**Background**

Workshops that make mattresses, seats and packaging cut shapes from large blocks of soft PU foam. Cutting by hand is slow and uneven. We build machines for such workshops and need a CNC gantry machine that cuts contours with an endless, horizontal band knife. We plan 40 machines a year.

**Goals**

- Take blocks up to 2,000 x 2,000 x 1,200 mm, at up to 80 kg/m³ (384 kg).
- Follow curved contours with the cutting edge, true to 1 mm.
- Cut a block from two directions at right angles without unloading it.
- Feed at 15 m/min or more horizontally and 8 m/min vertically.
- Hold blocks of 300 to 1,200 mm height down with at least 500 N.
- Keep the knife sharp without taking it off.
- Let an endless knife be changed without cutting and rejoining it.

**Constraints**

- Floor area 5.0 m across the knife and 6.0 m along the feed, with guards shut and all travel included. Clear height 4.5 m, also with covers open for service.
- Loading surface no higher than 700 mm.
- Mass up to 2,400 kg, without the control cabinet, which stands apart.
- The floor may be uneven by 10 mm.
- Supply 380 V, three phases, 50 Hz. Installed motor power 7.24 kW.
- Foam dust is always present and must not stop guides or drives.
- Guards that open onto the knife's wheels are interlocked to ISO 13849-1, PL d. The knife stands still within 2 s of a stop.

**Design reasoning**

**1. What a two-metre block asks for**

The block weighs 2.0 × 2.0 × 1.2 × 80 = 384 kg. The knife has to span 2 m, rise 1.2 m and leave the block at both ends. Carriage, cage, deck and block together come to an estimated 895 kg; the frame that carries the knife comes to 470 kg. These two masses size the drives.

**2. The block travels, the portal stands**

A travelling portal would save floor. But it would start and stop 470 kg of saw frame up to 2.6 m high: at 3.7 m/s² that puts about 4 kN m on the column feet and rocks the knife. So the block rides on a carriage, on two size 25 rails 1,360 mm apart.

- Drive: a 1 kW servo, 10:1 gearbox and 30-tooth, module 2 pinion give 6.4 × 10 / 0.030 = 2,130 N, about 1,900 N after losses. That is 2.1 m/s².
- Stopping: the 10 N m brake gives 3,330 N, so the table stops from 20 m/min in 15 mm. The limit switches trip 40 mm before the buffers; the rest covers the brake's delay.

**3. The whole band loop rises**

If only the lower run rose, the loop would lose about 2 × 1,200 = 2,400 mm, which a tensioner would have to take up. Instead one welded frame carries all four wheels and rides on two columns, so lifting doesn't change the loop's length.

Two 40 x 20 ball screws stand 2,810 mm apart. Two separate motors could rack the frame if one failed. One 1.8 kW servo turns both screws through line shafts and 2:1 bevel boxes: 11.5 × 2 × 2π / 0.020 = 7.2 kN, about 6.1 kN after losses, against 4.6 kN of weight. The screws hang from their top bearings, so the load pulls them straight.

**4. An edge that turns, on a band with no ends**

A 4.2 mm wide band can't follow a steep contour with its edge fixed forward. A head on each side of the block twists it up to 360° either way about its cutting edge. Each 400 W servo gives 1.27 × 3 = 3.8 N m through gears of 21 and 63 teeth. A third head turns the return run with them.

The band must be laid in from the side, so spindle, gear and housing are all slit. A ball bearing can't be slit, so the spindle runs in greased phosphor bronze. A toothed belt would ring the band, so gears drive it.

**5. Taut and sharp**

- The band is 4.2 x 0.65 mm, on 300 mm wheels. Its two bevels leave a section of 2.37 mm². Tension gives 420 / 2.37 = 177 MPa and bending 206,000 × 0.65 / 300.65 = 445 MPa. Wheels of 200 mm would bend it to 667 MPa. A full turn of twist over the 820 mm to the wheel adds about 400 MPa of shear; the band's fatigue life has to be worked out.
- The upper left wheel sits on a slide. The band's side runs lean 14.3°, so the spring needs 420 × (1 − sin 14.3°) = 317 N.
- The 3 kW motor pulls 20 / 0.150 = 133 N. With 420 N on the slack side, a friction of 0.3 and 104° of wrap, the wheel can pass on about 305 N.
- Two small grinders on one swinging plate dress both bevels. A knob outside the guard feeds them.

**6. A deck that turns inside its cage**

Turning 384 kg of foam by hand on a fixed table means unloading it. A motor would add to a full power budget. On rollers the push is about 600 × 9.81 × 0.02 = 120 N, so the deck is turned by hand. A sprung pin locks it at 0 and 90°. A solenoid bolt lies under the pin's knob and, without current, keeps the pin from being drawn.

Four rollers share 600 kg, 150 kg each. If the ring rocked on two, each would carry 300 kg, and 346 kg with the press's 910 N on top. The ring is ground flush underneath, but any warp left in it tips the other way after a quarter turn, which shims can't follow. So each roller is rated for 400 kg; one for 250 kg would fall 96 kg short.

The block's corners sweep a radius of 1,414 mm. The carriage is longer than the deck, which puts the cage posts' inner corners at 1,640 mm. Pin play is 0.175 mm at 850 mm radius, so 0.29 mm at a corner.

**7. Pressing from above without trapping the knife**

A frame guided on four posts presses the block. One gear motor moves belts at all four corners, so the frame stays level. A clutch slips at 29 N m, which is 29 / 0.0318 = 910 N.

The frame's sides stand 1.8 m apart, so a narrower block would be held at its front edge at most. A third bar therefore crosses the frame. With four screws slackened, it slides along the slots until it lies over the block. If it alone takes the 600 N, at mid-length, bar and sides bow up by 8.8 + 7.5 = 16 mm, or 25 mm at 910 N, away from the knife.

The knife passes through this cage and returns above it, so a closed cage would lock an endless band out. Each post therefore stands on two 4 mm packers. With one drawn at a time, the band slips under and the post stays held.

**8. Made forty times a year**

This volume pays for no castings or press tools.

- Frames: S235 hollow section, sawn and welded. Hollow sections keep the mass down.
- Columns: laser-cut S235 plate, welded. The rail seats are milled afterwards, because welding distorts them. Shims 2 mm thick take up the rest.
- Cage and press frame: slotted 6063 profile, sawn, so that stops and brackets can be set along the slots.
- Guards: 1.5 mm DC01, laser-cut and bent; the fixed walls that carry the doors are 3 mm.
- Wheels: turned 6061. Spindles and their gears: C45.
- Bought: rails, screws, gearboxes, motors, belts, bearings, switches and the band.

**9. Leads and stopping**

Three flexible conduits arch from the left column to the saw frame. A drag chain feeds the carriage. Seven safety switches watch five doors and two top covers. A stop cuts every drive and drops the brakes.

**Order of assembly**

1. Weld and level the portal base; erect the columns, screws and line shafts.
2. Bolt on the track; fit rails, table drive and carriage.
3. Add pivot, rollers, deck, cage and press frame.
4. Hang the saw frame; level both nuts, then tighten the line shaft clamps.
5. Fit wheels, tensioner, grinders and heads.
6. Pass the band under the front posts, lay it in, tension it and track the wheels.
7. Hang the doors, wire up and cut a sample.

**Service**

- Band: slacken the handwheel, take one jaw off each head and turn the slits to the front.
- Grease: nipples serve the heads and ball nuts.
- Lift couplings: reached through a hand hole in each column.

**Check against the brief**

| Target | Verdict |
|---|---|
| Block size and 384 kg | Met on the deck, but a full-width block loaded from the front must be squeezed in; a full-height one clears the raised knife by only about 3 mm |
| Contour true to 1 mm | Not shown: with 420 N over 2,150 mm between guides, an even side load of 8 × 420 × 1 / 2,150 = 1.6 N bows the knife by 1 mm. The cutting force must be measured, then tension or feed set to it |
| Two directions | Met: the corners sweep 1,414 mm, and the nearest press bracket is at 1,523 mm |
| 15 and 8 m/min | Partly met: 20 and 10, but 8 is missed in the last 30 mm at each end of the lift, where it is held to 1.5; open until the buyer is asked |
| Hold 300 to 1,200 mm with 500 N | Met: 200 to 1,210 mm, 600 N rated; blocks narrower than 1.8 m are held by the sliding bar |
| Sharpening in place | Open: the grinders work in place, but their knob needs a drive from outside the fence |
| Endless knife changed whole | Met: the packers leave 4 mm for a 0.65 mm band |
| 5.0 x 6.0 m floor | Met without the fence: 4.40 x 5.16 m |
| 4.5 m height | Met: 3.64 m, or 3.95 m with top covers open |
| Loading height 700 mm | Met: 560 mm |
| 2,400 kg | Met without the fence: 2,120 kg |
| Floor uneven by 10 mm | Met: the levelling screws give 19 mm |
| 380 V | Met for the three-phase motors; the servo drivers need 220 V, so a neutral or a transformer has to be settled |
| 7.24 kW | Met: 3 + 1.8 + 1 + 3 × 0.4 + 2 × 0.06 + 0.12 = 7.24 kW. A press motor of 0.18 kW would make it 7.30; the one of 0.12 kW gives 27 N m, and 600 N takes 19 |
| Foam dust | To be tested; the ball nuts have wipers. Grinding sparks can light the dust: there is a spark tray, but extraction isn't in the model yet and must be added |
| PL d | The switches are rated for it; the whole chain's level has to be calculated, then validated |
| Knife still within 2 s | To be tested; estimated at 1 s |

Limits, and misses still open:

- During a cut the controller keeps the knife 30 mm under the press frame, so the top 30 mm of a held block can't be contoured. Under the sliding bar, which bows up by as much as 25 mm, it is up to 30 + 25 = 55 mm. The buyer has yet to say if that will do.
- The deck may be turned only with the table at its front end and the knife above the block, whose corners swing under it. The bolt under the pin's knob enforces this: the controller draws it back only with the table at that end, the knife fully raised and the drives stopped.
- The press belts stand 1,971 mm apart and the press brackets 1,951 mm, so a 2,000 mm wide block has to be squeezed between them when it is loaded from the front. Posts, belts and brackets have to move out by 31 mm a side, which clears the screw heads beside the block too. The M8 heads under the brackets hang 8 mm into the way of a 1,200 mm high block, so they have to be countersunk.
- The knife is bare where it crosses the block, so the need to guard it there is missed. The site needs a fence, which must come with the machine and have a gate that stays locked until every drive stands still; its fit on the 5.0 x 6.0 m floor and in the 280 kg left, and how the grinders are then fed, have to be worked out. The model that follows doesn't have the fence, and can't be released without it.

design.py (build123d, millimetres) builds the pieces and their assembly, and ends with product, the parts list, where each made piece names the folder of its shop programs. Its other words: bodies: what moves as one, the first standing still; joins: how the copies of a body hold; joints: a tree, each at 0 in the pose drawn; stops: copies that meet at the end of a range; couples: gears, screws, belts and cables; followers: pushed along until they touch; springs: their two ends; cables: drawn only; order: each copy with the way it comes from, and how far; show: about six seconds of the product at work; beside: lies by the product; carries: the load of its use; yearly: how many are made in a year; spec: the ratings, loads, sizes and flows of such a product; drives: what moves each axis; tools: tool points with their payload; tolerances: datums, sizes and fits that matter, by piece. Part 1 of 6:

FILE: design.py
"""Horizontal band-knife CNC foam contour cutter with a turning deck."""

import math
from contextlib import contextmanager
from itertools import product as grid

from build123d import *


LEFT, RIGHT, FRONT, BACK, DOWN, UP = (-1, 0, 0), (1, 0, 0), (0, -1, 0), (0, 1, 0), (0, 0, -1), (0, 0, 1)
SIDES = (-1, 1)
CUT = Mode.SUBTRACT

# ISO metric threads, and clearance holes to ISO 273
PITCH = {3: 0.5, 4: 0.7, 5: 0.8, 6: 1, 8: 1.25, 10: 1.5, 12: 1.75, 16: 2}
TAP_DRILL = {3: 2.5, 4: 3.3, 5: 4.2, 6: 5, 8: 6.8, 10: 8.5, 12: 10.2, 16: 14}
CLEAR = {3: 3.4, 4: 4.5, 5: 5.5, 6: 6.6, 8: 9, 10: 11, 12: 13.5, 16: 17.5}
SWITCH_D, SWITCH_L = 12, 60  # M12 x 1 proximity switches
DOWEL_D, DOWEL_HOLE = 10, 10.01  # an m6 pin in an H7 hole
WASHER_T, HEAVY_WASHER_T, SERRATED_T = {8: 1.6, 16: 3}, {6: 3, 8: 4}, 0.6
SHIM_T = 2  # each pack is made up from thinner leaves when columns and saw frame are aligned
KEYWAY = {5: 2.3, 6: 2.8, 8: 3.3}  # DIN 6885: depth in the hub, by the width of the key

# Hollow sections: width, height, wall
TRACK_TUBE, RAIL_TUBE, TIE_TUBE, OUTRIGGER_TUBE = (50, 100, 4), (50, 100, 6), (80, 140, 6), (100, 100, 4)
TABLE_TUBE = (50, 50, 4)
STOUT_TUBE, SLIM_TUBE, BEAM_TUBE, CROSSBAR_TUBE = (80, 80, 4), (80, 40, 4), (80, 60, 4), (80, 50, 4)
HINGE_TUBE, CONDUIT_TUBE = (40, 40, 2), (30, 40, 2)
SHEET, CAP_T, FOOT_T = 1.5, 3, 10

# Track
TRACK_FRONT, TRACK_REAR, TRACK_LOW, TRACK_TOP = -1330, 2960, 150, 250
TRACK_LENGTH, TRACK_MID = TRACK_REAR - TRACK_FRONT, (TRACK_REAR + TRACK_FRONT) / 2
RAIL_X = 680
LEG_YS = (TRACK_FRONT + 50, -50, TRACK_REAR - 50)
BRIDGE_YS = (410, 2890)
SLEEPER_YS = (TRACK_FRONT + 50, -350, 820, 1180, 2050)
FOOT_BOLT, CLEAT_BOLT = 28, 25
BRIDGE_W, BRIDGE_H, BRIDGE_SWITCHES = 176, 97, ((-15, -8), (15, 8))

# Drag chain beside the track
TRAY_X, TRAY_W, TRAY_T, TRAY_FRONT, TRAY_REAR, TRAY_ARM_YS, TRAY_ARM_T = -810, 70, 2, 780, 2100, (850, 1480, 2055), 6
DRAG_CHAIN_R, DRAG_CHAIN_H, DRAG_CHAIN_HOLES, CHAIN_PAD_T = 75, 25, 24, 15

# Size 25 profile rails
RAIL_W, RAIL_H, RAIL_SEAT, BLOCK_H, BLOCK_L, BLOCK_HOLES = 23, 22, 13, 36, 84, 35
RAIL_PITCH = 120  # the rails are ordered at this pitch, and every hole has its screw
TABLE_RAIL_FRONT, TABLE_RAIL_LENGTH, TABLE_RAIL_SCREWS = -880, 3840, 32
RAIL_SCREW_YS = [TABLE_RAIL_FRONT + 100 + RAIL_PITCH * k for k in range(TABLE_RAIL_SCREWS)]
CARRIER_SCREW_YS = (-1230, -950)
TABLE_RANGE, TABLE_BLOCK_Y = (-80, 2140), 720
TABLE_BUFFER_D, TABLE_BUFFER_L, TABLE_BUFFER_Z, STOP_PLATE_T, CAM_T, STRIKER_L = 60, 40, 312, 15, 12, 85
BUFFER_L, BUFFER_UP, BRACKET_SCREW, STOP_ANGLE, BRACKET_T, BUFFER_BRACKET_T = 20, 21, 32, 50, 6, 8
TABLE_OVERRUN = 40  # from where a limit switch trips to the buffer; the brake needs 34 at full speed and load
CAM_YS = [y + v - stop + end * TABLE_OVERRUN for y, (_, v), stop, end in zip(BRIDGE_YS, BRIDGE_SWITCHES, TABLE_RANGE, SIDES)]

# Slot-8 aluminium profile
PROFILE, SLOT_W, SLOT_LIP, SLOT_DEPTH, PROFILE_BORE = 40, 8.2, 4.3, 12.2, 6.8
CARRIER_TOP = TRACK_TOP + PROFILE

# Table drive, module 2 rack
MODULE, PINION_TEETH, PINION_Y, PINION_Z = 2, 30, 1000, 272
PINION_R = MODULE * PINION_TEETH / 2
DRIVE_PLATE_X, RACK_X, RACK_SIZE, RACK_FRONT, RACK_REAR, RACK_SCREW_Z = -190, -157, 24, -1180, 1120, 315
RACK_ANGLE = (70, 7)
RACK_SCREW_YS = [RACK_FRONT + 100 + 300 * k for k in range(8)]
REDUCER_RATIO, REDUCER_L, REDUCER_SPIGOT, REDUCER_PCD = 10, 150, 80, 100
MESH_SETTING = 2  # the gearbox is raised in slots until the pinion meshes

# Carriage and turntable
CARRIAGE_X, CARRIAGE_Y, CARRIAGE_LOW, CARRIAGE_TOP = 1000, 1380, 370, 420
OUTER_BAR_Y, ROLLER_XY, INNER_BAR_Y = 1000, 620, 150
BLOCK_PAD_T, ROLLER_PAD_T, ROLLER_H, ROLLER_D, ROLLER_HOLES = 12, 8, 51, 45, 56
RING_T, RING_IN, RING_OUT, INDEX_R = 10, 830, 920, 850
RING_LOW = CARRIAGE_TOP + ROLLER_PAD_T + ROLLER_H
PIVOT_PLATE_T, PIVOT_HOLES, PEG_D, PEG_R, PEG_PLAY, PEG_SIDE_PLAY = 10, 83, 40, 135, 1, 2
LOCK_GAP, LOCK_DROP, LOCK_OUT, LOCK_STROKE, LOCK_EAR, LOCK_HOLES = 22, 40.5, 16, 12, -28, (-28, -10)  # a solenoid bolt under the index pin's knob
DAMPER_L, DAMPER_STROKE, DAMPER_USED, DAMPER_CAP, DAMPER_UP, DAMPER_LUG_T = 130, 50, 45, 12, 32, 12
DECK_OVERRUN = round(math.degrees(PEG_PLAY / PEG_R), 2)
DECK_RANGE = (-DECK_OVERRUN, 90 + DECK_OVERRUN)
DECK, DECK_LOW, BOARD_T, MAT_T, EDGING = 2000, RING_LOW + RING_T, 18, 3, 20
BOARD_LOW = DECK_LOW + TABLE_TUBE[1]
DECK_TOP = BOARD_LOW + BOARD_T + MAT_T
JOIST_PITCH, DECK_SCREWS, DECK_SCREW_IN, BOARD_SEAM_SCREW = 325, (-750, -250, 250, 750), 12, 12
TABLE_BOX_X, JUNCTION_HOLES = -800, 140
CHAIN_HIGH = CARRIAGE_LOW - CHAIN_PAD_T
TRAY_FLOOR = CHAIN_HIGH - 2 * DRAG_CHAIN_R - DRAG_CHAIN_H

# Cage and press frame
POST_X, POST_Y, POST_FOOT_T, CAGE_TOP = 1020, 1340, 12, 1890
GATE_T = 4  # packers under the posts, through which an endless band gets into the cage
POST_LOW, POST_TOP = CARRIAGE_TOP + POST_FOOT_T + GATE_T, CAGE_TOP - PROFILE
OUTER_SLOT_Y, INNER_SLOT_Y = POST_Y + PROFILE / 2, POST_Y - PROFILE / 2
CORNER_HOLE, CORNER_PLATE_HOLES, JOINING_HOLES, SHELF_HOLES, HANDLE_Z, HANDLE_HOLES = 22, 42, 90, 120, 585, 160
PAD_H, PILLOW_H, PILLOW_HOLES, MITRE_BOX, MITRE_HOLES, PRESS_SHAFT_D = 25, 22, 63, 50, 38, 15
PRESS_SHAFT_Z, PRESS_SHAFT_FRONT, PRESS_SHAFT_REAR = CAGE_TOP + PAD_H + PILLOW_H, -1338, 1428
PRESS_BELT_Y, PRESS_DRIVE_Y, IDLER_Z = 1250, 1414, 544.5
PRESS_KEY, PRESS_KEY_L, PRESS_KEY_DEPTH, MITRE_KEY_Z = 5, 18, 3, 27
OVER_KEY = PRESS_SHAFT_D + 2 * (PRESS_KEY - PRESS_KEY_DEPTH)
BELT_PITCH, BELT_W, BELT_T, PRESS_TEETH = 5, 15, 3, 40  # HTD 5M
DRIVE_PITCH, DRIVE_BELT_W, DRIVE_TEETH = 8, 20, 26  # HTD 8M from the motor, which pulls for all four corners
PITCH_LINE, PULLEY_CHEEK = {5: 0.57, 8: 0.69}, 2  # over the pulley's tips, by the belt's pitch; flange and play beside the belt
PRESS_MOTOR_X, PRESS_MOTOR_Y, PRESS_MOTOR_Z, WORM_BASE, WORM_HOLES = -822, 1470, 1963, 50, (70, 50)
PRESS_LOW, PRESS_RANGE, PRESS_BAR_YS = 1610, (-850, 160), (-980, 0, OUTER_SLOT_Y)  # the middle bar slides along the slots to a narrower block
SLIDER_LOW, SLIDER_H, SLIDER_WALL, SLIDER_PLAY, SLIDER_SCREW_Y = 1540, 62, 24, 0.2, 52
PRESS_ANGLE, PRESS_ANGLE_T, PRESS_SIDE_X, CLAMP_HOLES = 80, 10, 943, 28
CLAMP_GAP = 2.5  # the belt is squeezed to this, and the screws draw up on spacers
ENCODER_X, ENCODER_D, ENCODER_L = -945, 58, 36

# Portal base and columns
TIE_YS, TIE_X, PAD_T, BASE_T = (1180, 1800), 1560, 20, 20
OUTRIGGER_XS, OUTRIGGER_L = (1010, 1420), 690
COLUMN_X, COLUMN_W, COLUMN_FRONT, COLUMN_BACK, COLUMN_TOP = 1420, 250, 1228, 1680, 2535
BASE_LOW = TRACK_LOW + PAD_T
COLUMN_LOW = BASE_LOW + BASE_T
FACE_T, WALL_T, COLUMN_TOP_T, COLUMN_CAP_T = 12, 8, 12, 15
BASE_BOLT_XS, BASE_DOWEL_X, GUSSET_XS = (1290, 1520), 1420, (1354, 1487)
CAP_SCREWS = list(grid((1320, 1520), (1265, 1490)))
HAND_HOLE, HAND_HOLE_Z, HAND_HOLE_SCREWS = (130, 180), COLUMN_LOW + 110, (144, 194)

# Lift: ball screws 40 x 20 inside the columns
SCREW_X, SCREW_Y, SCREW_LEAD, BEVEL_RATIO, BEVEL_BOX, BEVEL_HOLES = 1405, 1330, 20, 2, 120, 96
LIFT_SHAFT_Z, MOTOR_REACH, SHELF_T = BASE_LOW - BEVEL_BOX / 2, 115, 12
LINE_SHAFT_D, LINE_HUB_D, LINE_HUB_L, LINE_CLAMP_SCREW, LINE_SHAFT_L = 50, 57, 30, 19, SCREW_X - BEVEL_BOX - 10
SHAFT_GUARD_XS, SHAFT_GUARD_L, SHAFT_GUARD_HOLES = (382, 978), 540, 360
LIFT_RANGE, LIFT_RAIL_X, LIFT_BLOCK_ZS = (-4, 1196), 1345, (770, 1265)
LIFT_RAIL_Y, LIFT_RAIL_LOW, LIFT_RAIL_LENGTH, LIFT_SEAT_W = COLUMN_FRONT + SHIM_T, 700, 1830, 32
LIFT_SEAT_X, LIFT_SEAT_LOW = LIFT_RAIL_X + (LIFT_SEAT_W - RAIL_W) / 2, LIFT_RAIL_LOW - 15
LIFT_SCREW_ZS = [LIFT_RAIL_LOW + 17 + RAIL_PITCH * k for k in range(16)]
BLOCK_PLATE_ZS, RIB_XS, LIFT_SWITCH_X = (640, 825), (1380, 1430), 1445
LIFT_OVERRUNS = {"limit": 2, "slow": 30}  # from each switch to the pad; past "slow" the drive is held to 25 mm/s, and stops in 1
LIFT_SWITCH_ZS = {f"lift {name} {kind}": edge + stop - end * overrun for name, edge, stop, end in zip(("low", "high"), BLOCK_PLATE_ZS, LIFT_RANGE, SIDES)
                  for kind, overrun in LIFT_OVERRUNS.items()}
LIFT_STOP_X, LIFT_STOP_W, LIFT_STOP_OUT, LIFT_STRIKER_H, LIFT_LUG_T, LIFT_PAD_D, LIFT_PAD_T = 1495, 50, 19, 30, 20, 30, 6
NUT_BLOCK_H, NUT_D, NUT_PCD, TONGUE_W, TONGUE_HOLES, GREASE_Z = 70, 70, 85, 20, 40, 815
SUPPORT_D, SUPPORT_PCD, SUPPORT_FLANGE = 75, 95, 32  # FK30 above, FF30 below
END_SHELF_Z, END_SHELF_T, END_FLANGE = 295, 10, 18

# Three flexible conduits arch from the left column to the saw frame
HOSE_D, GLAND_D, HOSE_LUG_L, HOSE_LUG_T, HOSE_LUG_OUT, HOSE_PITCH = 25, 32, 160, 6, 45, 50
HOSE_FIXED, HOSE_MOVING = (1500, 1400), (-1630, 708)  # y and z on the column, x and z on the arm

FRAME_FRONT, FRAME_Y, FRAME_BACK, FRAME_TOP = 1100, 1140, 1180, 2433
INNER_X, OUTER_X, ARM_Z, ARM_END, CROSSBAR_Z, BEAM_Z = 1280, 1705, 680, 1800, 1345, 2085
FRAME_INSIDE = INNER_X - STOUT_TUBE[1] / 2
UPRIGHT_LOW, UPRIGHT_TOP, BEAM_TOP = ARM_Z + STOUT_TUBE[1] / 2, FRAME_TOP - SLIM_TUBE[1], BEAM_Z + BEAM_TUBE[1] / 2
RUNG_XS, HANGER_X, CONDUIT_Z, CONDUIT_ENDS = (-692, -116, 675), 71, 2300, (-91, 406)
CONDUIT_OUT, CONDUIT_Y = INNER_X + 20, FRAME_BACK + CONDUIT_TUBE[0] / 2
PLATE_T, BLOCK_PLATE_T, CABLE_HOLE = 10, 12, 11
SAW_BOX, SAW_BOX_SIZE, SAW_BOX_HOLES = (1865, 1500), (150, 200, 80), 220
PLATE_FRONT = FRAME_FRONT - PLATE_T

# Band 10750 x 4.2 x 0.65, drawn stretched by 9 under its 420 N; its cutting edge lies on the twist axis
BAND_W, BAND_T, BAND_Y, BEVEL_W, BEVEL_T = 4.2, 0.65, 1050, 1.2, 0.3
TYRE_D, TYRE_CROWN, WHEEL_D, WHEEL_W, WHEEL_FRONT = 300, 1, 290, 30, 1037
LOW_WHEEL, TOP_WHEEL = (1925, 720), (1579, 2080)
WHEEL_WINDOWS, WHEEL_WINDOW_D, WHEEL_WINDOW_PCD = 6, 70, 180
BAND_R = (TYRE_D + BAND_T) / 2
KNIFE_Z, RETURN_Z = LOW_WHEEL[1] - BAND_R, TOP_WHEEL[1] + BAND_R
BAND_LEAN = math.atan2(LOW_WHEEL[0] - TOP_WHEEL[0], TOP_WHEEL[1] - LOW_WHEEL[1])
BEARING_BORE, BEARING_D, BEARING_W, BEARING_LIP, CAP_PCD = 25, 52, 15, 46, 65  # 6205
AXLE_SPIGOT, AXLE_SHOULDER = 22, PLATE_FRONT - WHEEL_FRONT - 2 * BEARING_W
TRACKING_GAP, TRACKING_PCD, AXLE_FLANGE_T = 3, 76, 10  # three bolts pull each axle onto three that push, and so set its wheel's tilt and plane
MOTOR_SPIGOT, MOTOR_PCD, MOTOR_SHAFT, MOTOR_SHAFT_L = 110, 130, 28, 60  # IEC 100 B14; the shaft's shoulder lies in the flange's face

# Tensioner: the slide lies in a window of the left wheel plate and rolls on a rail behind it
TENSION_RANGE, SLIDE_XS, SLIDE_ZS, SLIDE_LUG_X, SLIDE_LUG_T = (-25, 30), (1435, 1657), (2020, 2185), 1636, 20
TENSION_RAIL_X, TENSION_RAIL_Z, TENSION_RAIL_LENGTH, TENSION_BAR_T = 1534, 2155, 280, 12
TENSION_BLOCK_XS = [TENSION_RAIL_X + s * RAIL_PITCH / 2 for s in SIDES]
TENSION_SCREW_XS = [TENSION_RAIL_X + k * RAIL_PITCH for k in (-1, 0, 1)]
TENSION_ROD_Z, TENSION_ROD_L, HANDWHEEL_L, HANDWHEEL_TURNS = 2045, 475, 40, (-29, 10)  # 15 turns out free the spring, the rest let the slide in
SPRING_X, SPRING_D, SPRING_WIRE, SPRING_COILS, SPRING_FITTED, SPRING_FREE = -1824, 32, 4.5, 19, 150, 180  # 317 N
BAND_SWITCH_Y, BAND_SWITCH_GAP = 1116, 2  # when the band breaks, the spring throws the slide outward until its lug stands this far from the switch

GRINDER_D, GRINDER_W, GRINDER_FRONT, GRINDER_SPIGOT, GRINDER_PCD = 100, 10, 1046, 83, 104
GRINDERS_ALONG, GRINDER_LIFT, SWING_RANGE = {"outer": 428, "inner": 330}, 1.5, (-3, 0)  # drawn lifted off; full feed bends the band 1 aside, with 10 N
SWING_GAP, SWING_T, SWING_LEVER, SWING_PIVOT_D, SWING_PIVOT_L = 2, 6, 98, 12, 40
FEED_Y, FEED_Z, FEED_LUG_X, FEED_LUG_T, FEED_SCREW_L, FEED_TURNS = 1129, 1205, 1815, 10, 215, 3.3
FEED_SPRING_D, FEED_SPRING_WIRE, FEED_SPRING_COILS, FEED_SPRING_FREE = 14, 1.4, 16, 75
SPARK_TRAY_ALONG = 235

# Twist heads, slit toward the front so that the band can be laid in; servo flange 60, spigot 50, bolt circle 70
HEAD_X, HEAD_T, HEAD_TEETH = 1218, 10, (63, 21)
HEAD_MOTOR = MODULE * sum(HEAD_TEETH) / 2
HEAD_HOLES = list(grid((70, 110), (90, 130)))
HEAD_BRACKET_T = FRAME_INSIDE - HEAD_X - HEAD_T
RETURN_HEAD_X = HANGER_X - SLIM_TUBE[1] / 2 - HEAD_BRACKET_T - HEAD_T
HEAD_BORE, JOURNAL, HOUSING_SPIGOT, HOUSING_PCD, HOUSING_FLANGE, HOUSING_PROUD, HOUSING_L, END_PLAY = 32.02, 31.96, 44, 58, 8, 1, 55, 0.1
GEAR_W, GEAR_HUB_L, BACKLASH, SPINDLE_SLIT, HOUSING_SLIT, FLAT_AT = 12, 10, 0.1, 1.5, 3, 15
CLIP_GROOVE_D, CLIP_T = 30.3, 1.5  # DIN 471 32
KNIFE_NOSE, RETURN_NOSE, GUIDE_D, GUIDE_L, JAW_SEAT, JAW_L, JAW_SCREW = 143, 66, 60, 44, 10, 30, 12
JAW_PLAY, JAW_LIP = 0.03, 0.6  # the jaws close over the bevels to this far from the edge, and one is taken off to change the band

# Large servos: flange 130, spigot 110, bolt circle 145, shaft 22
SERVO_SPIGOT, SERVO_PCD, SERVO_SHAFT = 110, 145, 22

# Doors, their fixed outer walls, and top covers
GUARD_FRONT, GRINDER_GUARD_FRONT, GUARD_LIP, SEAM = 975, 950, 20, 2
DOOR_HINGE_Y, DOOR_WALL_T, DOOR_WALL_INSET = GUARD_FRONT + GUARD_LIP + 0.5, 3, 6
HOOD_TOP, HOOD_LOW, HOOD_IN, HOOD_OUT, GUARD_SLOPE = 2435, 1915, 1230, 1820, 0.25
GUARD_IN, GUARD_LOW, KNIFE_COVER_TOP, BOX_TOP, GRINDER_TOP = 1715, 480, 695, 1035, 1395
BOX_OUT = {-1: 2170, 1: 2210}
HOOD_LOCK, KNIFE_LOCK, GRINDER_LOCK = (1300, 2180), (1455, 628), (1781, 1214)
HOOD_HINGE_ZS, BOX_HINGE_ZS, GRINDER_HINGE_ZS = (1875, 1955, 2360), (540, 930), (1100, 1330)
DOORS_OPEN = (210.5, 186.3, 193.3)  # past centre, until a door lies on its wall, the left upper one on its buffer, and the deeper grinder door on its wall
DOOR_BUFFER = (-320, 1030, 0)  # on the left upper wall; keeps the open door off the handwheel
KEEPER_OUT, KEEPER_DEPTH, DOOR_SWITCH_OUT, DOOR_SWITCH_DEPTH = 70, 24.5, 52, 4  # from the latch, and from the door's face
KEEPER_W, KEEPER_FOOT, DOOR_SLIDE = 30, 32, 26
WINDOW, WINDOW_SIZE, WINDOW_RIM = (2070, 1184), (142, 150), 10
COVER_W, COVER_H, COVER_DEPTH, COVER_X, COVER_OPEN = 1220, 345, 25, 613, 204.85
HINGE_Y, HINGE_R, HINGE_XS, HINGE_STUB_XS = 1000, 5, (131, 1126), (-1190, -400, 400, 1190)
HINGE_Z = FRAME_TOP + HINGE_R
LATCH_DROP, COVER_SWITCH_XS, COVER_SWITCH_UP, SLEEVE_D, SLEEVE_WALL = 310, (-274, 134), 25, 16, 3.5

# Connector box behind the left column
BOX_Z, BOX_W, BOX_H, BOX_DEPTH = 1150, 230, 300, 90
BOX_HOLES, BOX_CABLE_HOLE = list(grid((-90, 90), (-125, 125))), (0, -15)
PCB_SIZE, PCB_AT, PCB_HOLES, PCB_T, STANDOFF_L = (170, 80), (0, 65), list(grid((-80, 0, 80), (-35, 35))), 1.6, 10
PCB_INPUTS = [(-60 + 12 * k, -23) for k in range(11)]
PCB_SUPPLY, PCB_OUTPUT = (-28, 27), (25, 27)
TERMINALS_Y, TERMINALS_HOLES, SOCKET_YS, SOCKET_HOLES, ENTRY_HOLES, STOP_BUTTON_Y = -70, 150, (-70, 60), (103, 32), 170, -15
BOX_EARTH, LID_EARTH, COLUMN_EARTH, SAW_EARTH, TABLE_EARTH = (-90, -15), (90, 20), (-95, -90), (1980, 1450), (25, -120)
ENTRY_Z, STATION_Z, STATION_HOLES = 37, BOX_Z + 60, 100
ENTRY_CABLES = {"saw motors": (55, 49, HOSE_D), "saw servos": (22, 49, HOSE_D), "saw signals": (-11, 49, HOSE_D), "carriage power": (-40, 49, 8), "carriage signals": (-56, 49, 9),
                "lift power": (58, 21, 13), "lift encoder": (41, 21, 8), "table power": (25, 21, 11), "table encoder": (9, 21, 8),
                "front limit": (-5, 21, 5), "home": (-17, 21, 5), "rear limit": (-29, 21, 5), "stop station": (-42, 21, 6)}  # across and out in the entry plate, diameter

# Cable covers that stand beside the track: front end, and how far each is turned
CHANNEL_W, CHANNEL_H, CHANNEL_L, CHANNEL_FOOT, CHANNEL_T = 100, 145, 1130, 30, 2
CHANNEL_GAPS = ((0, 15), (55, CHANNEL_L - 55), (CHANNEL_L - 15, CHANNEL_L))
CHANNELS = (((-1070, -1050), 0), ((1030, -870), 7))


def at(point, z=UP, x=None):
    """A place with its origin at the point and its z and x axes along these ways."""
    z = Vector(z).normalized()
    x = Vector(x) if x is not None else Vector(BACK if abs(z.X) > 0.6 else RIGHT)
    return Plane(point, x_dir=x - z * x.dot(z), z_dir=z).location


def square(across, along=None):
    """The corners of a hole pattern about the origin."""
    return list(grid((-across / 2, across / 2), (-(along or across) / 2, (along or across) / 2)))


def circle(pcd, count=4, start=45):
    """The points of a bolt circle about the origin."""
    angles = [math.radians(start + 360 * k / count) for k in range(count)]
    return [(pcd / 2 * math.cos(a), pcd / 2 * math.sin(a)) for a in angles]


def about(centre, points):
    return [(centre[0] + x, centre[1] + y) for x, y in points]


def level(points, z):
    return [(x, y, z) for x, y in points]


def slope_x(z):
    """The sloping outside of the guards at this height."""
    return HOOD_OUT + GUARD_SLOPE * (HOOD_TOP - z)


def beside_band(along, out):
    """A point by the rising run of the band, so far along it and so far outside its middle."""
    c, s = math.cos(BAND_LEAN), math.sin(BAND_LEAN)
    return LOW_WHEEL[0] + (BAND_R + out) * c - along * s, LOW_WHEEL[1] + (BAND_R + out) * s + along * c


def pulley_r(teeth, pitch=BELT_PITCH):
    """The tip radius of an HTD pulley."""
    return teeth * pitch / math.tau - PITCH_LINE[pitch]


# Each grinding wheel is a cone that lies on one bevel of the band when it is fed in
GRINDER_OFF = GRINDER_D / 2 - (BAND_Y - GRINDER_FRONT) * BEVEL_T / BEVEL_W + BAND_T / 2 - BEVEL_T + GRINDER_LIFT
GRINDERS = {f"{name} grinder": beside_band(along, side * GRINDER_OFF) for (name, along), side in zip(GRINDERS_ALONG.items(), (1, -1))}
SWING_PIVOT = beside_band(sum(GRINDERS_ALONG.values()) / 2, 0)
SWING_BACK, FEED_LEVER_X = FRAME_FRONT + SWING_GAP + SWING_T, SWING_PIVOT[0] - SWING_LEVER
FEED_SPRING_FITTED = FEED_LEVER_X - FEED_LUG_X - FEED_LUG_T
PULL_BOLTS, PUSH_BOLTS = circle(TRACKING_PCD, 3, 0), circle(TRACKING_PCD, 3, 60)
BELT_BACK_X = POST_X - pulley_r(PRESS_TEETH) - BELT_T
SLOPE_OUT = (math.cos(math.atan(GUARD_SLOPE)), math.sin(math.atan(GUARD_SLOPE)))


def door_edge(side, upper):
    """The hinged edge of a housing: its lower end and its upper end (x from the middle, z), and the way out of it."""
    split = BOX_TOP if side < 0 else GRINDER_TOP
    if upper:
        return Vector(slope_x(split + SEAM), split + SEAM), Vector(HOOD_OUT, HOOD_TOP), Vector(*SLOPE_OUT)
    return Vector(BOX_OUT[side], GUARD_LOW), Vector(BOX_OUT[side], split), Vector(1, 0)


def wall_screws(side, upper):
    """Where a fixed wall is screwed to the wheel plate's edge, from the wall's middle."""
    low, high, _ = door_edge(side, upper)
    reach = round((high - low).length / 2 - 50)
    return [reach * k for k in ((-1, -1 / 3, 1 / 3, 1) if reach > 300 else (-1, 0, 1))]


# ---------------------------------------------------------------- features, used inside BuildPart


def block(x0, x1, y0, y1, z0, z1, mode=Mode.ADD):
    with Locations((x0, y0, z0)):
        Box(x1 - x0, y1 - y0, z1 - z0, align=Align.MIN, mode=mode)


def boss(d, length, *points, way=UP, mode=Mode.ADD):
    with Locations(*[at(p, way) for p in points or [(0, 0, 0)]]):
        Cylinder(d / 2, length, align=(Align.CENTER, Align.CENTER, Align.MIN), mode=mode)


def drill(d, depth, points, way=UP):
    boss(d, depth, *points, way=way, mode=CUT)


def tap(d, depth, points, way=UP):
    """Blind threads, with the tap drill's hole three pitches deeper and its point."""
    core, deep = TAP_DRILL[d], depth + 3 * PITCH[d]
    drill(d, depth, points, way)
    drill(core, deep, points, way)
    with Locations(*[at(Vector(p) + Vector(way) * deep, way) for p in points]):
        Cone(core / 2, 0, 0.3 * core, align=(Align.CENTER, Align.CENTER, Align.MIN), mode=CUT)


def countersink(d, depth, points, way=DOWN):
    """Clearance holes for ISO 10642 heads."""
    drill(CLEAR[d], depth, points, way)
    with Locations(*[at(p, way) for p in points]):
        Cone(1.12 * d, d / 2, 0.62 * d, align=(Align.CENTER, Align.CENTER, Align.MIN), mode=CUT)


def slab(width, height, thickness, centre=(0, 0), radius=3, z=0, mode=Mode.ADD):
    with BuildSketch(Plane.XY.offset(z)) as outline:
        with Locations(centre):
            RectangleRounded(width, height, radius) if radius else Rectangle(width, height)
    extrude(outline.sketch, thickness, mode=mode)


def slots(width, length, thickness, points, turn=0):
    with BuildSketch() as outline:
        with Locations(*points):
            SlotOverall(length, width, rotation=turn)
    extrude(outline.sketch, thickness, mode=CUT)


def shaped(corners, thickness, plane=Plane.XY, radius=0, mode=Mode.ADD):
    with BuildSketch(plane) as outline:
        Polygon(*corners, align=None)
        if radius:
            fillet(outline.vertices(), radius)
    extrude(outline.sketch, thickness, dir=plane.z_dir, mode=mode)


def turned(profile, mode=Mode.ADD):
    """A body of revolution about z, from (diameter, z) corners."""
    with BuildSketch(Plane.XZ) as half:
        Polygon(*[(d / 2, z) for d, z in profile], align=None)
    revolve(half.sketch, Axis.Z, mode=mode)


def hexagon(flats, height, z=0, mode=Mode.ADD):
    with BuildSketch(Plane.XY.offset(z)) as outline:
        RegularPolygon(flats / 2, 6, major_radius=False)
    extrude(outline.sketch, height, mode=mode)


def tube(section, length):
    """A hollow section along x, about the origin."""
    width, height, wall = section
    with BuildSketch(Plane.YZ) as outline:
        RectangleRounded(width, height, 2 * wall)
        RectangleRounded(width - 2 * wall, height - 2 * wall, wall, mode=CUT)
    extrude(outline.sketch, length / 2, both=True)


def angle(leg, wall, length, middle=0):
    """An angle along x with its heel on the axis and its legs toward +y and +z."""
    shaped([(0, 0), (leg, 0), (leg, wall), (wall, wall), (wall, leg), (0, leg)], length, Plane.YZ.offset(middle - length / 2))


def mitres(length):
    """Cuts both ends at 45 degrees; the piece is this long on its axis, and shorter toward +y."""
    for end in SIDES:
        shaped([(end * (length / 2 + 60), -60), (end * (length / 2 + 60), 60), (end * (length / 2 - 60), 60)], 200, Plane.XY.offset(-100), mode=CUT)


def profile(cells, length):
    """A slot-8 profile along x: one or two cells of 40 side by side along y."""
    half, lip, floor = PROFILE / 2, PROFILE / 2 - SLOT_LIP, PROFILE / 2 - SLOT_DEPTH
    flank = [(SLOT_W / 2, half + 1), (SLOT_W / 2, lip), (10, lip), (10, floor + 5), (5, floor)]
    with BuildSketch(Plane.YZ) as outline:
        RectangleRounded(cells * PROFILE, PROFILE, 3)
        for y, turns in [(0, (0, 90, 180, 270))] if cells == 1 else [(-half, (0, 90, 180)), (half, (0, 180, 270))]:
            with Locations((y, 0)):
                Circle(PROFILE_BORE / 2, mode=CUT)
                for turn in turns:
                    Polygon(*flank[::-1], *[(-u, v) for u, v in flank], align=None, rotation=turn, mode=CUT)
        with Locations(*square(cells * PROFILE - 10, PROFILE - 10)):
            Rectangle(5, 5, mode=CUT)
        if cells == 2:
            RectangleRounded(16, 32, 3, mode=CUT)
    extrude(outline.sketch, length / 2, both=True)


def tray(corners, depths, t=SHEET, short=0):
    """A sheet on z = 0 with a flange toward +z on each edge that has a depth. Outside sizes; the inside radius is t.
    The first flange may end short, to let the brake's punch into an acute corner."""
    points = [Vector(*p) for p in corners]
    edges = list(zip(points, points[1:] + points[:1]))
    hand = math.copysign(1, sum(a.cross(b).Z for a, b in edges))
    outs = [(b - a).normalized().cross(Vector(0, 0, hand)) for a, b in edges]
    reach = [n.dot(a) - 2 * t * bool(depth) for n, (a, _), depth in zip(outs, edges, depths)]
    flat = []
    for k, n in enumerate(outs):
        m, det = outs[k - 1], outs[k - 1].cross(n).Z
        flat.append(Vector((reach[k - 1] * n.Y - reach[k] * m.Y) / det, (reach[k] * m.X - reach[k - 1] * n.X) / det))
    shaped([(p.X, p.Y) for p in flat], t)
    for a, b, out, depth in zip(flat, flat[1:] + flat[:1], outs, depths):
        if depth:
            with BuildSketch(Plane(a, x_dir=out, z_dir=out.cross(Vector(UP)))) as flange:
                with Locations((0, 2 * t)):
                    Circle(2 * t)
                    Circle(t, mode=CUT)
                Rectangle(2 * t, 2 * t, align=Align.MIN, mode=Mode.INTERSECT)
                with Locations((t, 2 * t)):
                    Rectangle(t, depth - 2 * t, align=Align.MIN)
            extrude(flange.sketch, (b - a).length - short * (out is outs[0]), dir=(b - a).normalized())


def oblong(x0, x1, y0, y1):
    """Corners from the lower left; the edges come as bottom, right, top, left."""
    return [(x0, y0), (x1, y0), (x1, y1), (x0, y1)]


def keyed_bore(d, key, z0, z1):
    """A bore with a DIN 6885 keyway toward +x."""
    drill(d, z1 - z0, [(0, 0, z0)])
    block(0, keyway_depth(d, key), -key / 2 - 0.01, key / 2 + 0.01, z0, z1, CUT)


def keyway_depth(d, key):
    return round(d) / 2 + KEYWAY[key]


# ---------------------------------------------------------------- portal base and columns


def make_tie():
    with BuildPart() as p:
        tube(TIE_TUBE, 2 * TIE_X)
        drill(6.6, TIE_TUBE[2], [(0, 0, -TIE_TUBE[1] / 2)])
        drill(5, TIE_TUBE[2], [(s * x + v * SHAFT_GUARD_HOLES / 2, 0, TIE_TUBE[1] / 2) for s, x, v in grid(SIDES, SHAFT_GUARD_XS, SIDES)], DOWN)
    return p.part


def make_shaft_guard():
    with BuildPart() as p:  # reaches from the front tie over a line shaft
        half, reach = SHAFT_GUARD_L / 2, SCREW_Y - TIE_YS[0] + 45
        tray(oblong(-half, half, -15, reach), (0, 0, 110, 0))
        for s in SIDES:
            block(*sorted((s * half, s * (half - 48))), -15, TIE_TUBE[0] / 2, 0, SHEET, CUT)
        drill(CLEAR[5], SHEET, [(s * SHAFT_GUARD_HOLES / 2, 0, 0) for s in SIDES])
    return p.part


def make_tie_cap():
    with BuildPart() as p:
        slab(TIE_TUBE[0] - 4, TIE_TUBE[1] - 4, CAP_T, radius=10)
    return p.part


def make_cleat_pad():
    with BuildPart() as p:
        slab(40, 50, PAD_T)
        drill(12, PAD_T, [(0, 0, 0)])
    return p.part


def make_gearbox_shelf():
    with BuildPart() as p:  # carries the lift's centre gearbox
        block(-90, 90, TIE_YS[0] + TIE_TUBE[0] / 2 - SCREW_Y, BEVEL_BOX / 2 - 1, 0, SHELF_T)
        drill(8, SHELF_T, level(square(BEVEL_HOLES), 0))
    return p.part


def make_outrigger():
    with BuildPart() as p:
        tube(OUTRIGGER_TUBE, OUTRIGGER_L)
        drill(6.6, OUTRIGGER_TUBE[2], [(0, 0, -OUTRIGGER_TUBE[1] / 2)])
    return p.part


def make_outrigger_end():
    with BuildPart() as p:
        tube(OUTRIGGER_TUBE, OUTRIGGER_XS[1] - OUTRIGGER_XS[0] + OUTRIGGER_TUBE[0])
        drill(6.6, OUTRIGGER_TUBE[2], [(0, 0, -OUTRIGGER_TUBE[1] / 2)])
    return p.part


def make_outrigger_cap():
    with BuildPart() as p:
        slab(OUTRIGGER_TUBE[0] - 4, OUTRIGGER_TUBE[1] - 4, CAP_T, radius=6)
    return p.part


def make_outrigger_deck():
    with BuildPart() as p:
        slab(OUTRIGGER_XS[1] - OUTRIGGER_XS[0] + 70, OUTRIGGER_L + 70, CAP_T)
    return p.part


def make_foot_plate():
    with BuildPart() as p:
        slab(100, 150, FOOT_T, radius=5)
        drill(12, FOOT_T, [(FOOT_BOLT, 0, 0)])
    return p.part


def column_seat(thickness, bolt, dowel):
    slab(300, 60, thickness)
    middle = sum(BASE_BOLT_XS) / 2
    drill(bolt, thickness, [(x - middle, 0, 0) for x in BASE_BOLT_XS])
    drill(dowel, thickness, [(BASE_DOWEL_X - middle, 0, 0)])


def make_column_pad():
    with BuildPart() as p:
        column_seat(PAD_T - SHIM_T, 16, DOWEL_HOLE)
    return p.part


def make_column_shim():
    with BuildPart() as p:
        column_seat(SHIM_T, CLEAR[16], DOWEL_D + 3)
    return p.part


def make_column_base():
    with BuildPart() as p:
        slab(310, TIE_YS[1] - TIE_YS[0] + 100, BASE_T, (SCREW_X, sum(TIE_YS) / 2), 8)
        drill(CLEAR[16], BASE_T, level(grid(BASE_BOLT_XS, TIE_YS), 0))
        drill(DOWEL_HOLE, BASE_T, [(BASE_DOWEL_X, y, 0) for y in TIE_YS])
        drill(60.4, BASE_T, [(SCREW_X, SCREW_Y, 0)])  # the bevel gearbox's spigot
        drill(8, BASE_T, level(about((SCREW_X, SCREW_Y), square(BEVEL_HOLES)), 0))
    return p.part


def column_face(front):
    """The rail's seat and its datum edge are milled into the front, which is at this z, after welding."""
    slab(COLUMN_W, COLUMN_TOP - COLUMN_LOW, FACE_T, (COLUMN_X, (COLUMN_TOP + COLUMN_LOW) / 2), 0)
    slab(TONGUE_W + 4, LIFT_RANGE[1] - LIFT_RANGE[0] + NUT_BLOCK_H + 40, FACE_T, (SCREW_X, LIFT_BLOCK_ZS[0] + sum(LIFT_RANGE) / 2), 6, mode=CUT)
    drill(6, FACE_T, [(LIFT_RAIL_X, z, 0) for z in LIFT_SCREW_ZS])
    slab(LIFT_SEAT_W, 2 * (COLUMN_TOP - LIFT_SEAT_LOW), 2 * SHIM_T, (LIFT_SEAT_X, COLUMN_TOP), 10, front - SHIM_T, CUT)


def make_left_column_face():
    with BuildPart() as p:
        column_face(0)
        drill(SWITCH_D, FACE_T, [(LIFT_SWITCH_X, z, 0) for z in LIFT_SWITCH_ZS.values()])
    return p.part


def make_right_column_face():
    with BuildPart() as p:
        column_face(FACE_T)
    return p.part


def make_end_bearing_shelf():
    with BuildPart() as p:  # its wide hole lets the bearing find the screw's line
        slab(COLUMN_W - 2 * WALL_T, 2 * (SCREW_Y - COLUMN_FRONT - FACE_T), END_SHELF_T, (COLUMN_X, SCREW_Y), 0)
        drill(SUPPORT_D + 3, END_SHELF_T, [(SCREW_X, SCREW_Y, 0)])
        drill(10, END_SHELF_T, level(about((SCREW_X, SCREW_Y), circle(SUPPORT_PCD)), 0))
    return p.part


def make_column_side():
    with BuildPart() as p:
        slab(COLUMN_BACK - COLUMN_FRONT - FACE_T - WALL_T, COLUMN_TOP - COLUMN_LOW, WALL_T, radius=0)
    return p.part


def make_column_back():
    with BuildPart() as p:
        slab(COLUMN_W, COLUMN_TOP - COLUMN_LOW, WALL_T, (0, (COLUMN_TOP + COLUMN_LOW) / 2), 0)
        slab(*HAND_HOLE, WALL_T, (0, HAND_HOLE_Z), 20, mode=CUT)  # reaches the coupling and the end bearing
        drill(5, WALL_T, level(about((0, HAND_HOLE_Z), square(*HAND_HOLE_SCREWS)) + [(-COLUMN_EARTH[0], BOX_Z + COLUMN_EARTH[1])], 0))
        drill(5, WALL_T, [(s * STATION_HOLES / 2, STATION_Z, 0) for s in SIDES])
        drill(6, WALL_T, level(about((0, BOX_Z), BOX_HOLES), 0))
        drill(30, WALL_T, level(about((0, BOX_Z), [BOX_CABLE_HOLE]), 0))
    return p.part


def make_hand_hole_cover():
    with BuildPart() as p:
        slab(*[v + 16 for v in HAND_HOLE_SCREWS], SHEET, radius=6)
        drill(CLEAR[5], SHEET, level(square(*HAND_HOLE_SCREWS), 0))
    return p.part


def make_column_top():
    with BuildPart() as p:
        slab(COLUMN_W + 10, COLUMN_BACK - COLUMN_FRONT + 10, COLUMN_TOP_T, (COLUMN_X, (COLUMN_FRONT + COLUMN_BACK) / 2))
        slab(130, 225, COLUMN_TOP_T, (SCREW_X, SCREW_Y + 28), 6, mode=CUT)  # lets the nut block in
        drill(10, COLUMN_TOP_T, level(CAP_SCREWS, 0))
    return p.part


def make_column_cap():
    with BuildPart() as p:
        slab(COLUMN_W + 10, 290, COLUMN_CAP_T, (COLUMN_X, COLUMN_FRONT + 140))
        drill(SUPPORT_D + 0.4, COLUMN_CAP_T, [(SCREW_X, SCREW_Y, 0)])  # FK30 support unit
        drill(10, COLUMN_CAP_T, level(about((SCREW_X, SCREW_Y), circle(SUPPORT_PCD)), 0))
        drill(CLEAR[10], COLUMN_CAP_T, level(CAP_SCREWS, 0))
    return p.part


def make_column_gusset():
    with BuildPart() as p:
        shaped([(0, 0), (90, 0), (90, 12), (12, 120), (0, 120)], 10)
    return p.part


def make_buffer_lug():
    with BuildPart() as p:
        slab(LIFT_STOP_W, 34, LIFT_LUG_T, (0, 17), 0)
        drill(8, LIFT_LUG_T, [(0, LIFT_STOP_OUT, 0)])
    return p.part


HOSE_HOLES = [(k * HOSE_PITCH, HOSE_LUG_OUT) for k in (-1, 0, 1)]


def make_hose_lug():
    with BuildPart() as p:
        slab(HOSE_LUG_L, HOSE_LUG_OUT + 25, HOSE_LUG_T, (0, (HOSE_LUG_OUT + 25) / 2), 0)
        drill(GLAND_D + 0.5, HOSE_LUG_T, level(HOSE_HOLES, 0))
    return p.part


def make_nut_block():
    with BuildPart() as p:
        reach = SCREW_Y - FRAME_BACK - BLOCK_PLATE_T - SHIM_T
        shaped([(55, 55), (-55, 55), (-55, -55), (-TONGUE_W / 2, -55), (-TONGUE_W / 2, -reach), (TONGUE_W / 2, -reach), (TONGUE_W / 2, -55), (55, -55)], NUT_BLOCK_H)
        fillet([e for e in p.edges().filter_by(Axis.Z) if e.center().Y > 1 - reach], 12)
        drill(NUT_D + 0.1, NUT_BLOCK_H, [(0, 0, 0)])
        tap(8, 18, level(circle(NUT_PCD), 0))
        tap(10, 22, [(0, -reach, NUT_BLOCK_H / 2 + s * TONGUE_HOLES / 2) for s in SIDES], BACK)
    return p.part


# ---------------------------------------------------------------- track


def make_track_beam():
    with BuildPart() as p:
        tube(RAIL_TUBE, TRACK_LENGTH - 2 * CAP_T)
        drill(6, RAIL_TUBE[2], [(y - TRACK_MID, 0, RAIL_TUBE[1] / 2) for y in (*CARRIER_SCREW_YS, *RAIL_SCREW_YS)], DOWN)
    return p.part


def make_track_cap():
    with BuildPart() as p:
        slab(RAIL_TUBE[0] - 2, RAIL_TUBE[1] - 2, CAP_T, radius=11)
    return p.part


def make_sleeper():
    with BuildPart() as p:
        tube(TRACK_TUBE, 2 * RAIL_X - TRACK_TUBE[0])
        drill(6.6, TRACK_TUBE[2], [(0, -TRACK_TUBE[0] / 2, 0)], BACK)
    return p.part


def make_track_leg():
    with BuildPart() as p:
        tube(TRACK_TUBE, TRACK_LOW - FOOT_T)
        drill(6.6, TRACK_TUBE[2], [(0, 0, TRACK_TUBE[1] / 2)], DOWN)
    return p.part


def make_track_cleat():
    with BuildPart() as p:
        slab(50, 70, 10, (25, 0), 0)
        drill(CLEAR[12], 10, [(CLEAT_BOLT, 0, 0)])
    return p.part


def make_drive_plate():
    with BuildPart() as p:
        slab(SLEEPER_YS[3] - SLEEPER_YS[2] - TRACK_TUBE[1], 150, 10, radius=0)
        for d, points in ((REDUCER_SPIGOT + 0.3, [(0, 0)]), (CLEAR[8], circle(REDUCER_PCD))):
            slots(d, d + MESH_SETTING, 10, points, 90)
    return p.part


def make_switch_bridge():
    with BuildPart() as p:
        tray(oblong(-BRIDGE_W / 2, BRIDGE_W / 2, -30, 30), (0, BRIDGE_H, 0, BRIDGE_H), 3)
        drill(SWITCH_D, 3, level(BRIDGE_SWITCHES, 0))
    return p.part


def make_stop_plate():
    with BuildPart() as p:
        block(-BRIDGE_W / 2, BRIDGE_W / 2, TRACK_TOP - TRACK_TUBE[0] + 5, TRACK_TOP + BRIDGE_H, 0, STOP_PLATE_T)
        drill(10, STOP_PLATE_T, [(0, TABLE_BUFFER_Z, 0)])
    return p.part


CHAIN_SCREWS = [(s * DRAG_CHAIN_HOLES / 2, 0) for s in SIDES]


def make_chain_tray():
    with BuildPart() as p:
        tray(oblong(-TRAY_W / 2, TRAY_W / 2, TRAY_FRONT, TRAY_REAR), (0, 40, 0, 40), TRAY_T)
        drill(CLEAR[6], TRAY_T, level(about((0, TRAY_ARM_YS[-1]), CHAIN_SCREWS), 0))
    return p.part


def make_tray_arm():
    with BuildPart() as p:
        block(-TRAY_W / 2, -TRAY_X - RAIL_X - RAIL_TUBE[0] / 2, -20, 20, 0, TRAY_ARM_T)
        drill(6, TRAY_ARM_T, level(CHAIN_SCREWS, 0))
    return p.part


def make_rail_carrier():
    with BuildPart() as p:
        profile(1, TRACK_LENGTH)
        drill(7.8, PROFILE, [(y - TRACK_MID, 0, PROFILE / 2) for y in (*CARRIER_SCREW_YS, *RAIL_SCREW_YS)], DOWN)
    return p.part


def stop_bracket(thread, wall):
    angle(STOP_ANGLE, wall, 36)
    drill(CLEAR[8], wall, [(0, BRACKET_SCREW, 0)])
    drill(thread, wall, [(0, 0, BUFFER_UP)], BACK)


def make_buffer_bracket():
    with BuildPart() as p:
        stop_bracket(8, BUFFER_BRACKET_T)
    return p.part


def make_switch_bracket():
    with BuildPart() as p:
        stop_bracket(SWITCH_D, BRACKET_T)
    return p.part


def make_cable_cover():
    with BuildPart() as p:
        tray(oblong(-CHANNEL_W / 2, CHANNEL_W / 2, 0, CHANNEL_L), (0, CHANNEL_H, 0, 0), CHANNEL_T)
        for y0, y1 in CHANNEL_GAPS:
            block(0, CHANNEL_W, y0, y1, CHANNEL_H - CHANNEL_FOOT, CHANNEL_H, CUT)
    return p.part


def make_cable_cover_side():
    with BuildPart() as p:  # welded on, as the channel is too deep for the brake
        block(0, CHANNEL_L, CHANNEL_T, CHANNEL_H, 0, CHANNEL_T)
        for x0, x1 in CHANNEL_GAPS:
            block(x0, x1, CHANNEL_H - CHANNEL_FOOT, CHANNEL_H, 0, CHANNEL_T, CUT)
    return p.part


# ---------------------------------------------------------------- carriage and turntable


def table_tube(length, mitred=False):
    """Carriage and deck tube with a vent underneath; a mitred one is this long outside."""
    tube(TABLE_TUBE, length)
    if mitred:
        mitres(length - TABLE_TUBE[0])
    drill(6.6, TABLE_TUBE[2], [(0, 0, -TABLE_TUBE[1] / 2)])


def make_carriage_side():
    with BuildPart() as p:
        table_tube(2 * CARRIAGE_Y, True)
    return p.part


def make_carriage_end():
    with BuildPart() as p:
        table_tube(2 * CARRIAGE_X, True)
    return p.part


def make_carriage_bar():
    with BuildPart() as p:
        table_tube(2 * (CARRIAGE_X - TABLE_TUBE[0]))
    return p.part


def make_carriage_strut():
    with BuildPart() as p:
        table_tube(CARRIAGE_Y - OUTER_BAR_Y - 1.5 * TABLE_TUBE[0])
    return p.part


def make_block_pad():
    with BuildPart() as p:
        slab(100, OUTER_BAR_Y - ROLLER_XY + 20, BLOCK_PAD_T, (0, (OUTER_BAR_Y + ROLLER_XY) / 2 - TABLE_BLOCK_Y))
        drill(CLEAR[6], BLOCK_PAD_T, level(square(BLOCK_HOLES), 0))
    return p.part


def make_block_spacer():
    with BuildPart() as p:
        block(-30, 30, -25, 25, 0, CARRIAGE_LOW - BLOCK_PAD_T - CARRIER_TOP - BLOCK_H)
        drill(CLEAR[6], 40, level(square(BLOCK_HOLES), 0))
    return p.part


def make_rack_carrier():
    with BuildPart() as p:
        angle(*RACK_ANGLE, RACK_REAR - RACK_FRONT)
        drill(6, RACK_ANGLE[1], [(y - (RACK_REAR + RACK_FRONT) / 2, 0, CARRIAGE_LOW - RACK_SCREW_Z) for y in RACK_SCREW_YS], BACK)
    return p.part


def make_switch_cam():
    with BuildPart() as p:
        slab(TRACK_TUBE[1] + 16, CAM_YS[1] - CAM_YS[0], CAM_T)
    return p.part


def make_table_striker():
    with BuildPart() as p:  # meets the buffers at both ends of the travel
        tube(TRACK_TUBE, STRIKER_L)
    return p.part


def make_chain_pad():
    with BuildPart() as p:
        slab(60, 40, CHAIN_PAD_T)
        drill(6, CHAIN_PAD_T, level(CHAIN_SCREWS, 0))
    return p.part

def make_post_foot():
    with BuildPart() as p:
        slab(96, 96, POST_FOOT_T, (-22, 0))
        drill(CLEAR[8], POST_FOOT_T, [(0, s * PROFILE / 2, 0) for s in SIDES])
        drill(8, POST_FOOT_T, [(-PROFILE / 2 - CORNER_HOLE, s * PROFILE / 2, 0) for s in SIDES])
    return p.part


def make_gate_packer():
    with BuildPart() as p:  # two stand under each post; with one drawn at a time, the band passes and the post stays held
        slab(2 * PROFILE - 4, 32, GATE_T, (-PROFILE / 2 + 2, 0))
        drill(CLEAR[8], GATE_T, [(0, 0, 0), (-PROFILE / 2 - CORNER_HOLE, 0, 0)])
    return p.part


def make_pivot_plate():
    with BuildPart() as p:
        slab(320, 2 * INNER_BAR_Y + 20, PIVOT_PLATE_T, radius=8)
        drill(40, PIVOT_PLATE_T, [(0, 0, 0)])
        drill(10, PIVOT_PLATE_T, level(square(PIVOT_HOLES), 0))
    return p.part


def make_stop_peg():
    with BuildPart() as p:
        boss(PEG_D, DECK_LOW - 3 - CARRIAGE_TOP - PIVOT_PLATE_T, way=RIGHT)
    return p.part


def make_damper_lug():
    with BuildPart() as p:
        slab(40, DAMPER_UP + 20, DAMPER_LUG_T, (0, DAMPER_UP / 2 + 10), 0)
        drill(20, DAMPER_LUG_T, [(0, DAMPER_UP, 0)])  # M20 x 1.5
    return p.part


def make_roller_pad():
    with BuildPart() as p:
        slab(100, 100, ROLLER_PAD_T)
        drill(6, ROLLER_PAD_T, level(circle(ROLLER_HOLES, 2, -45), 0))
    return p.part


def make_index_plate():
    with BuildPart() as p:
        slab(165, 120, PIVOT_PLATE_T, (CARRIAGE_X - 95, 0))
        drill(20, PIVOT_PLATE_T, [(INDEX_R, 0, 0)])  # M20 x 1.5 for the index plunger
        drill(5, PIVOT_PLATE_T, [(INDEX_R - LOCK_EAR, LOCK_GAP - x, 0) for x in LOCK_HOLES])
    return p.part


def make_junction_plate():
    with BuildPart() as p:
        slab(100, CARRIAGE_Y - OUTER_BAR_Y - 5, ROLLER_PAD_T)
        drill(5, ROLLER_PAD_T, level([(0, s * JUNCTION_HOLES / 2) for s in SIDES] + [TABLE_EARTH], 0))
    return p.part


def make_deck_rim():
    with BuildPart() as p:
        table_tube(DECK, True)
        drill(4, TABLE_TUBE[2], [(x, DECK_SCREW_IN - TABLE_TUBE[0] / 2, TABLE_TUBE[1] / 2) for x in DECK_SCREWS], DOWN)
    return p.part


def make_deck_joist():
    with BuildPart() as p:
        table_tube(DECK - 2 * TABLE_TUBE[0])
    return p.part


def make_deck_centre_joist():
    with BuildPart() as p:  # under the boards' seam
        table_tube(DECK - 2 * TABLE_TUBE[0])
        drill(4, TABLE_TUBE[2], [(x, s * BOARD_SEAM_SCREW, TABLE_TUBE[1] / 2) for x in DECK_SCREWS for s in SIDES], DOWN)
    return p.part


def make_deck_noggin():
    with BuildPart() as p:
        table_tube(JOIST_PITCH - TABLE_TUBE[0])
    return p.part


def make_ring_quarter():
    with BuildPart() as p:
        with BuildSketch():
            Circle(RING_OUT)
            Circle(RING_IN, mode=CUT)
            Polygon((0, 0), (DECK, -DECK), (DECK, DECK), align=None, mode=Mode.INTERSECT)
        extrude(amount=RING_T)
        slots(12.3, 18, RING_T, [(INDEX_R, 0)])  # for the index pin
    return p.part


def make_hub_plate():
    with BuildPart() as p:  # its slot ends the turn just past each index
        with BuildSketch():
            Circle(190)
            Circle(10.15, mode=CUT)
            short = math.degrees((PEG_SIDE_PLAY - PEG_PLAY) / PEG_R)
            SlotArc(Edge.make_circle(PEG_R, start_angle=short, end_angle=90 - short), PEG_D + 2 * PEG_SIDE_PLAY, mode=CUT)
        extrude(amount=RING_T)
    return p.part


PIVOT_PIN = [(0, 0), (27.98, 0), (29.98, 1), (29.98, 52), (20, 52), (20, 56), (19, 56.5), (0, 56.5)]


def make_pivot_pin():
    with BuildPart() as p:
        turned(PIVOT_PIN)
    return p.part


def make_deck_board():
    with BuildPart() as p:
        half = DECK / 2 - MAT_T
        block(-half, half, 0, half, 0, BOARD_T)
        rim = DECK / 2 - DECK_SCREW_IN
        drill(CLEAR[4], BOARD_T, level([(x, rim) for x in DECK_SCREWS] + list(grid((-rim, rim), DECK_SCREWS[2:])), 0))
        countersink(4, BOARD_T, [(x, BOARD_SEAM_SCREW, BOARD_T) for x in DECK_SCREWS])
    return p.part


def make_deck_mat():
    with BuildPart() as p:
        half = DECK / 2 - EDGING - 0.3
        slab(2 * half, 2 * half, MAT_T, radius=0)
    return p.part


def make_deck_edging():
    with BuildPart() as p:
        angle(EDGING, MAT_T, DECK)
        mitres(DECK)
        countersink(4, MAT_T, [(x, DECK_SCREW_IN, 0) for x in DECK_SCREWS], UP)
    return p.part


# ---------------------------------------------------------------- cage and press frame


def make_cage_post():
    with BuildPart() as p:
        length = POST_TOP - POST_LOW
        profile(2, length)
        for end in SIDES:
            drill(8, 25, [(end * length / 2, s * PROFILE / 2, 0) for s in SIDES], (-end, 0, 0))
    return p.part


def make_cage_end_bar():
    with BuildPart() as p:
        profile(1, 2 * POST_X + PROFILE)
        drill(CLEAR[8], PROFILE, [(s * POST_X, 0, PROFILE / 2) for s in SIDES], DOWN)
        for end in SIDES:
            drill(8, 13, [(end * (POST_X + PROFILE / 2), 0, 0)], (-end, 0, 0))
    return p.part


def make_cage_side_bar():
    with BuildPart() as p:
        profile(1, 2 * POST_Y)
        drill(CLEAR[8], PROFILE, [(s * INNER_SLOT_Y, 0, PROFILE / 2) for s in SIDES], DOWN)
    return p.part


def make_corner_plate():
    with BuildPart() as p:
        slab(PROFILE, CORNER_PLATE_HOLES + 36, 5)
        drill(CLEAR[8], 5, [(0, s * CORNER_PLATE_HOLES / 2, 0) for s in SIDES])
    return p.part


def make_bearing_pad():
    with BuildPart() as p:
        block(-42, 42, -15, 15, 0, PAD_H)
        countersink(8, PAD_H, [(0, 0, PAD_H)])
        drill(6, PAD_H, [(s * PILLOW_HOLES / 2, 0, 0) for s in SIDES])
    return p.part


def make_gearbox_pad():
    with BuildPart() as p:
        height = PRESS_SHAFT_Z - MITRE_BOX / 2 - CAGE_TOP
        block(-MITRE_BOX / 2, MITRE_BOX / 2, -MITRE_BOX / 2, MITRE_BOX / 2, 0, height)
        countersink(8, height, [(0, 0, height)])
        drill(4, height, level(square(MITRE_HOLES), 0))
    return p.part


SHELF_TOP = PRESS_MOTOR_Z - WORM_BASE


def make_motor_shelf():
    with BuildPart() as p:
        reach = PRESS_MOTOR_Y - CARRIAGE_Y
        tray(oblong(-80, 80, -reach, 40), (85, 0, 0, 0), 5)
        drill(CLEAR[6], 5, level(square(*WORM_HOLES), 0))
        drill(CLEAR[8], 5, [(s * SHELF_HOLES / 2, -reach, SHELF_TOP - CAGE_TOP + PROFILE / 2) for s in SIDES], BACK)
    return p.part


SLIDER_RELIEF, SLIDER_RELIEFS = 14, square(PROFILE - 6, 2 * PROFILE - 6)
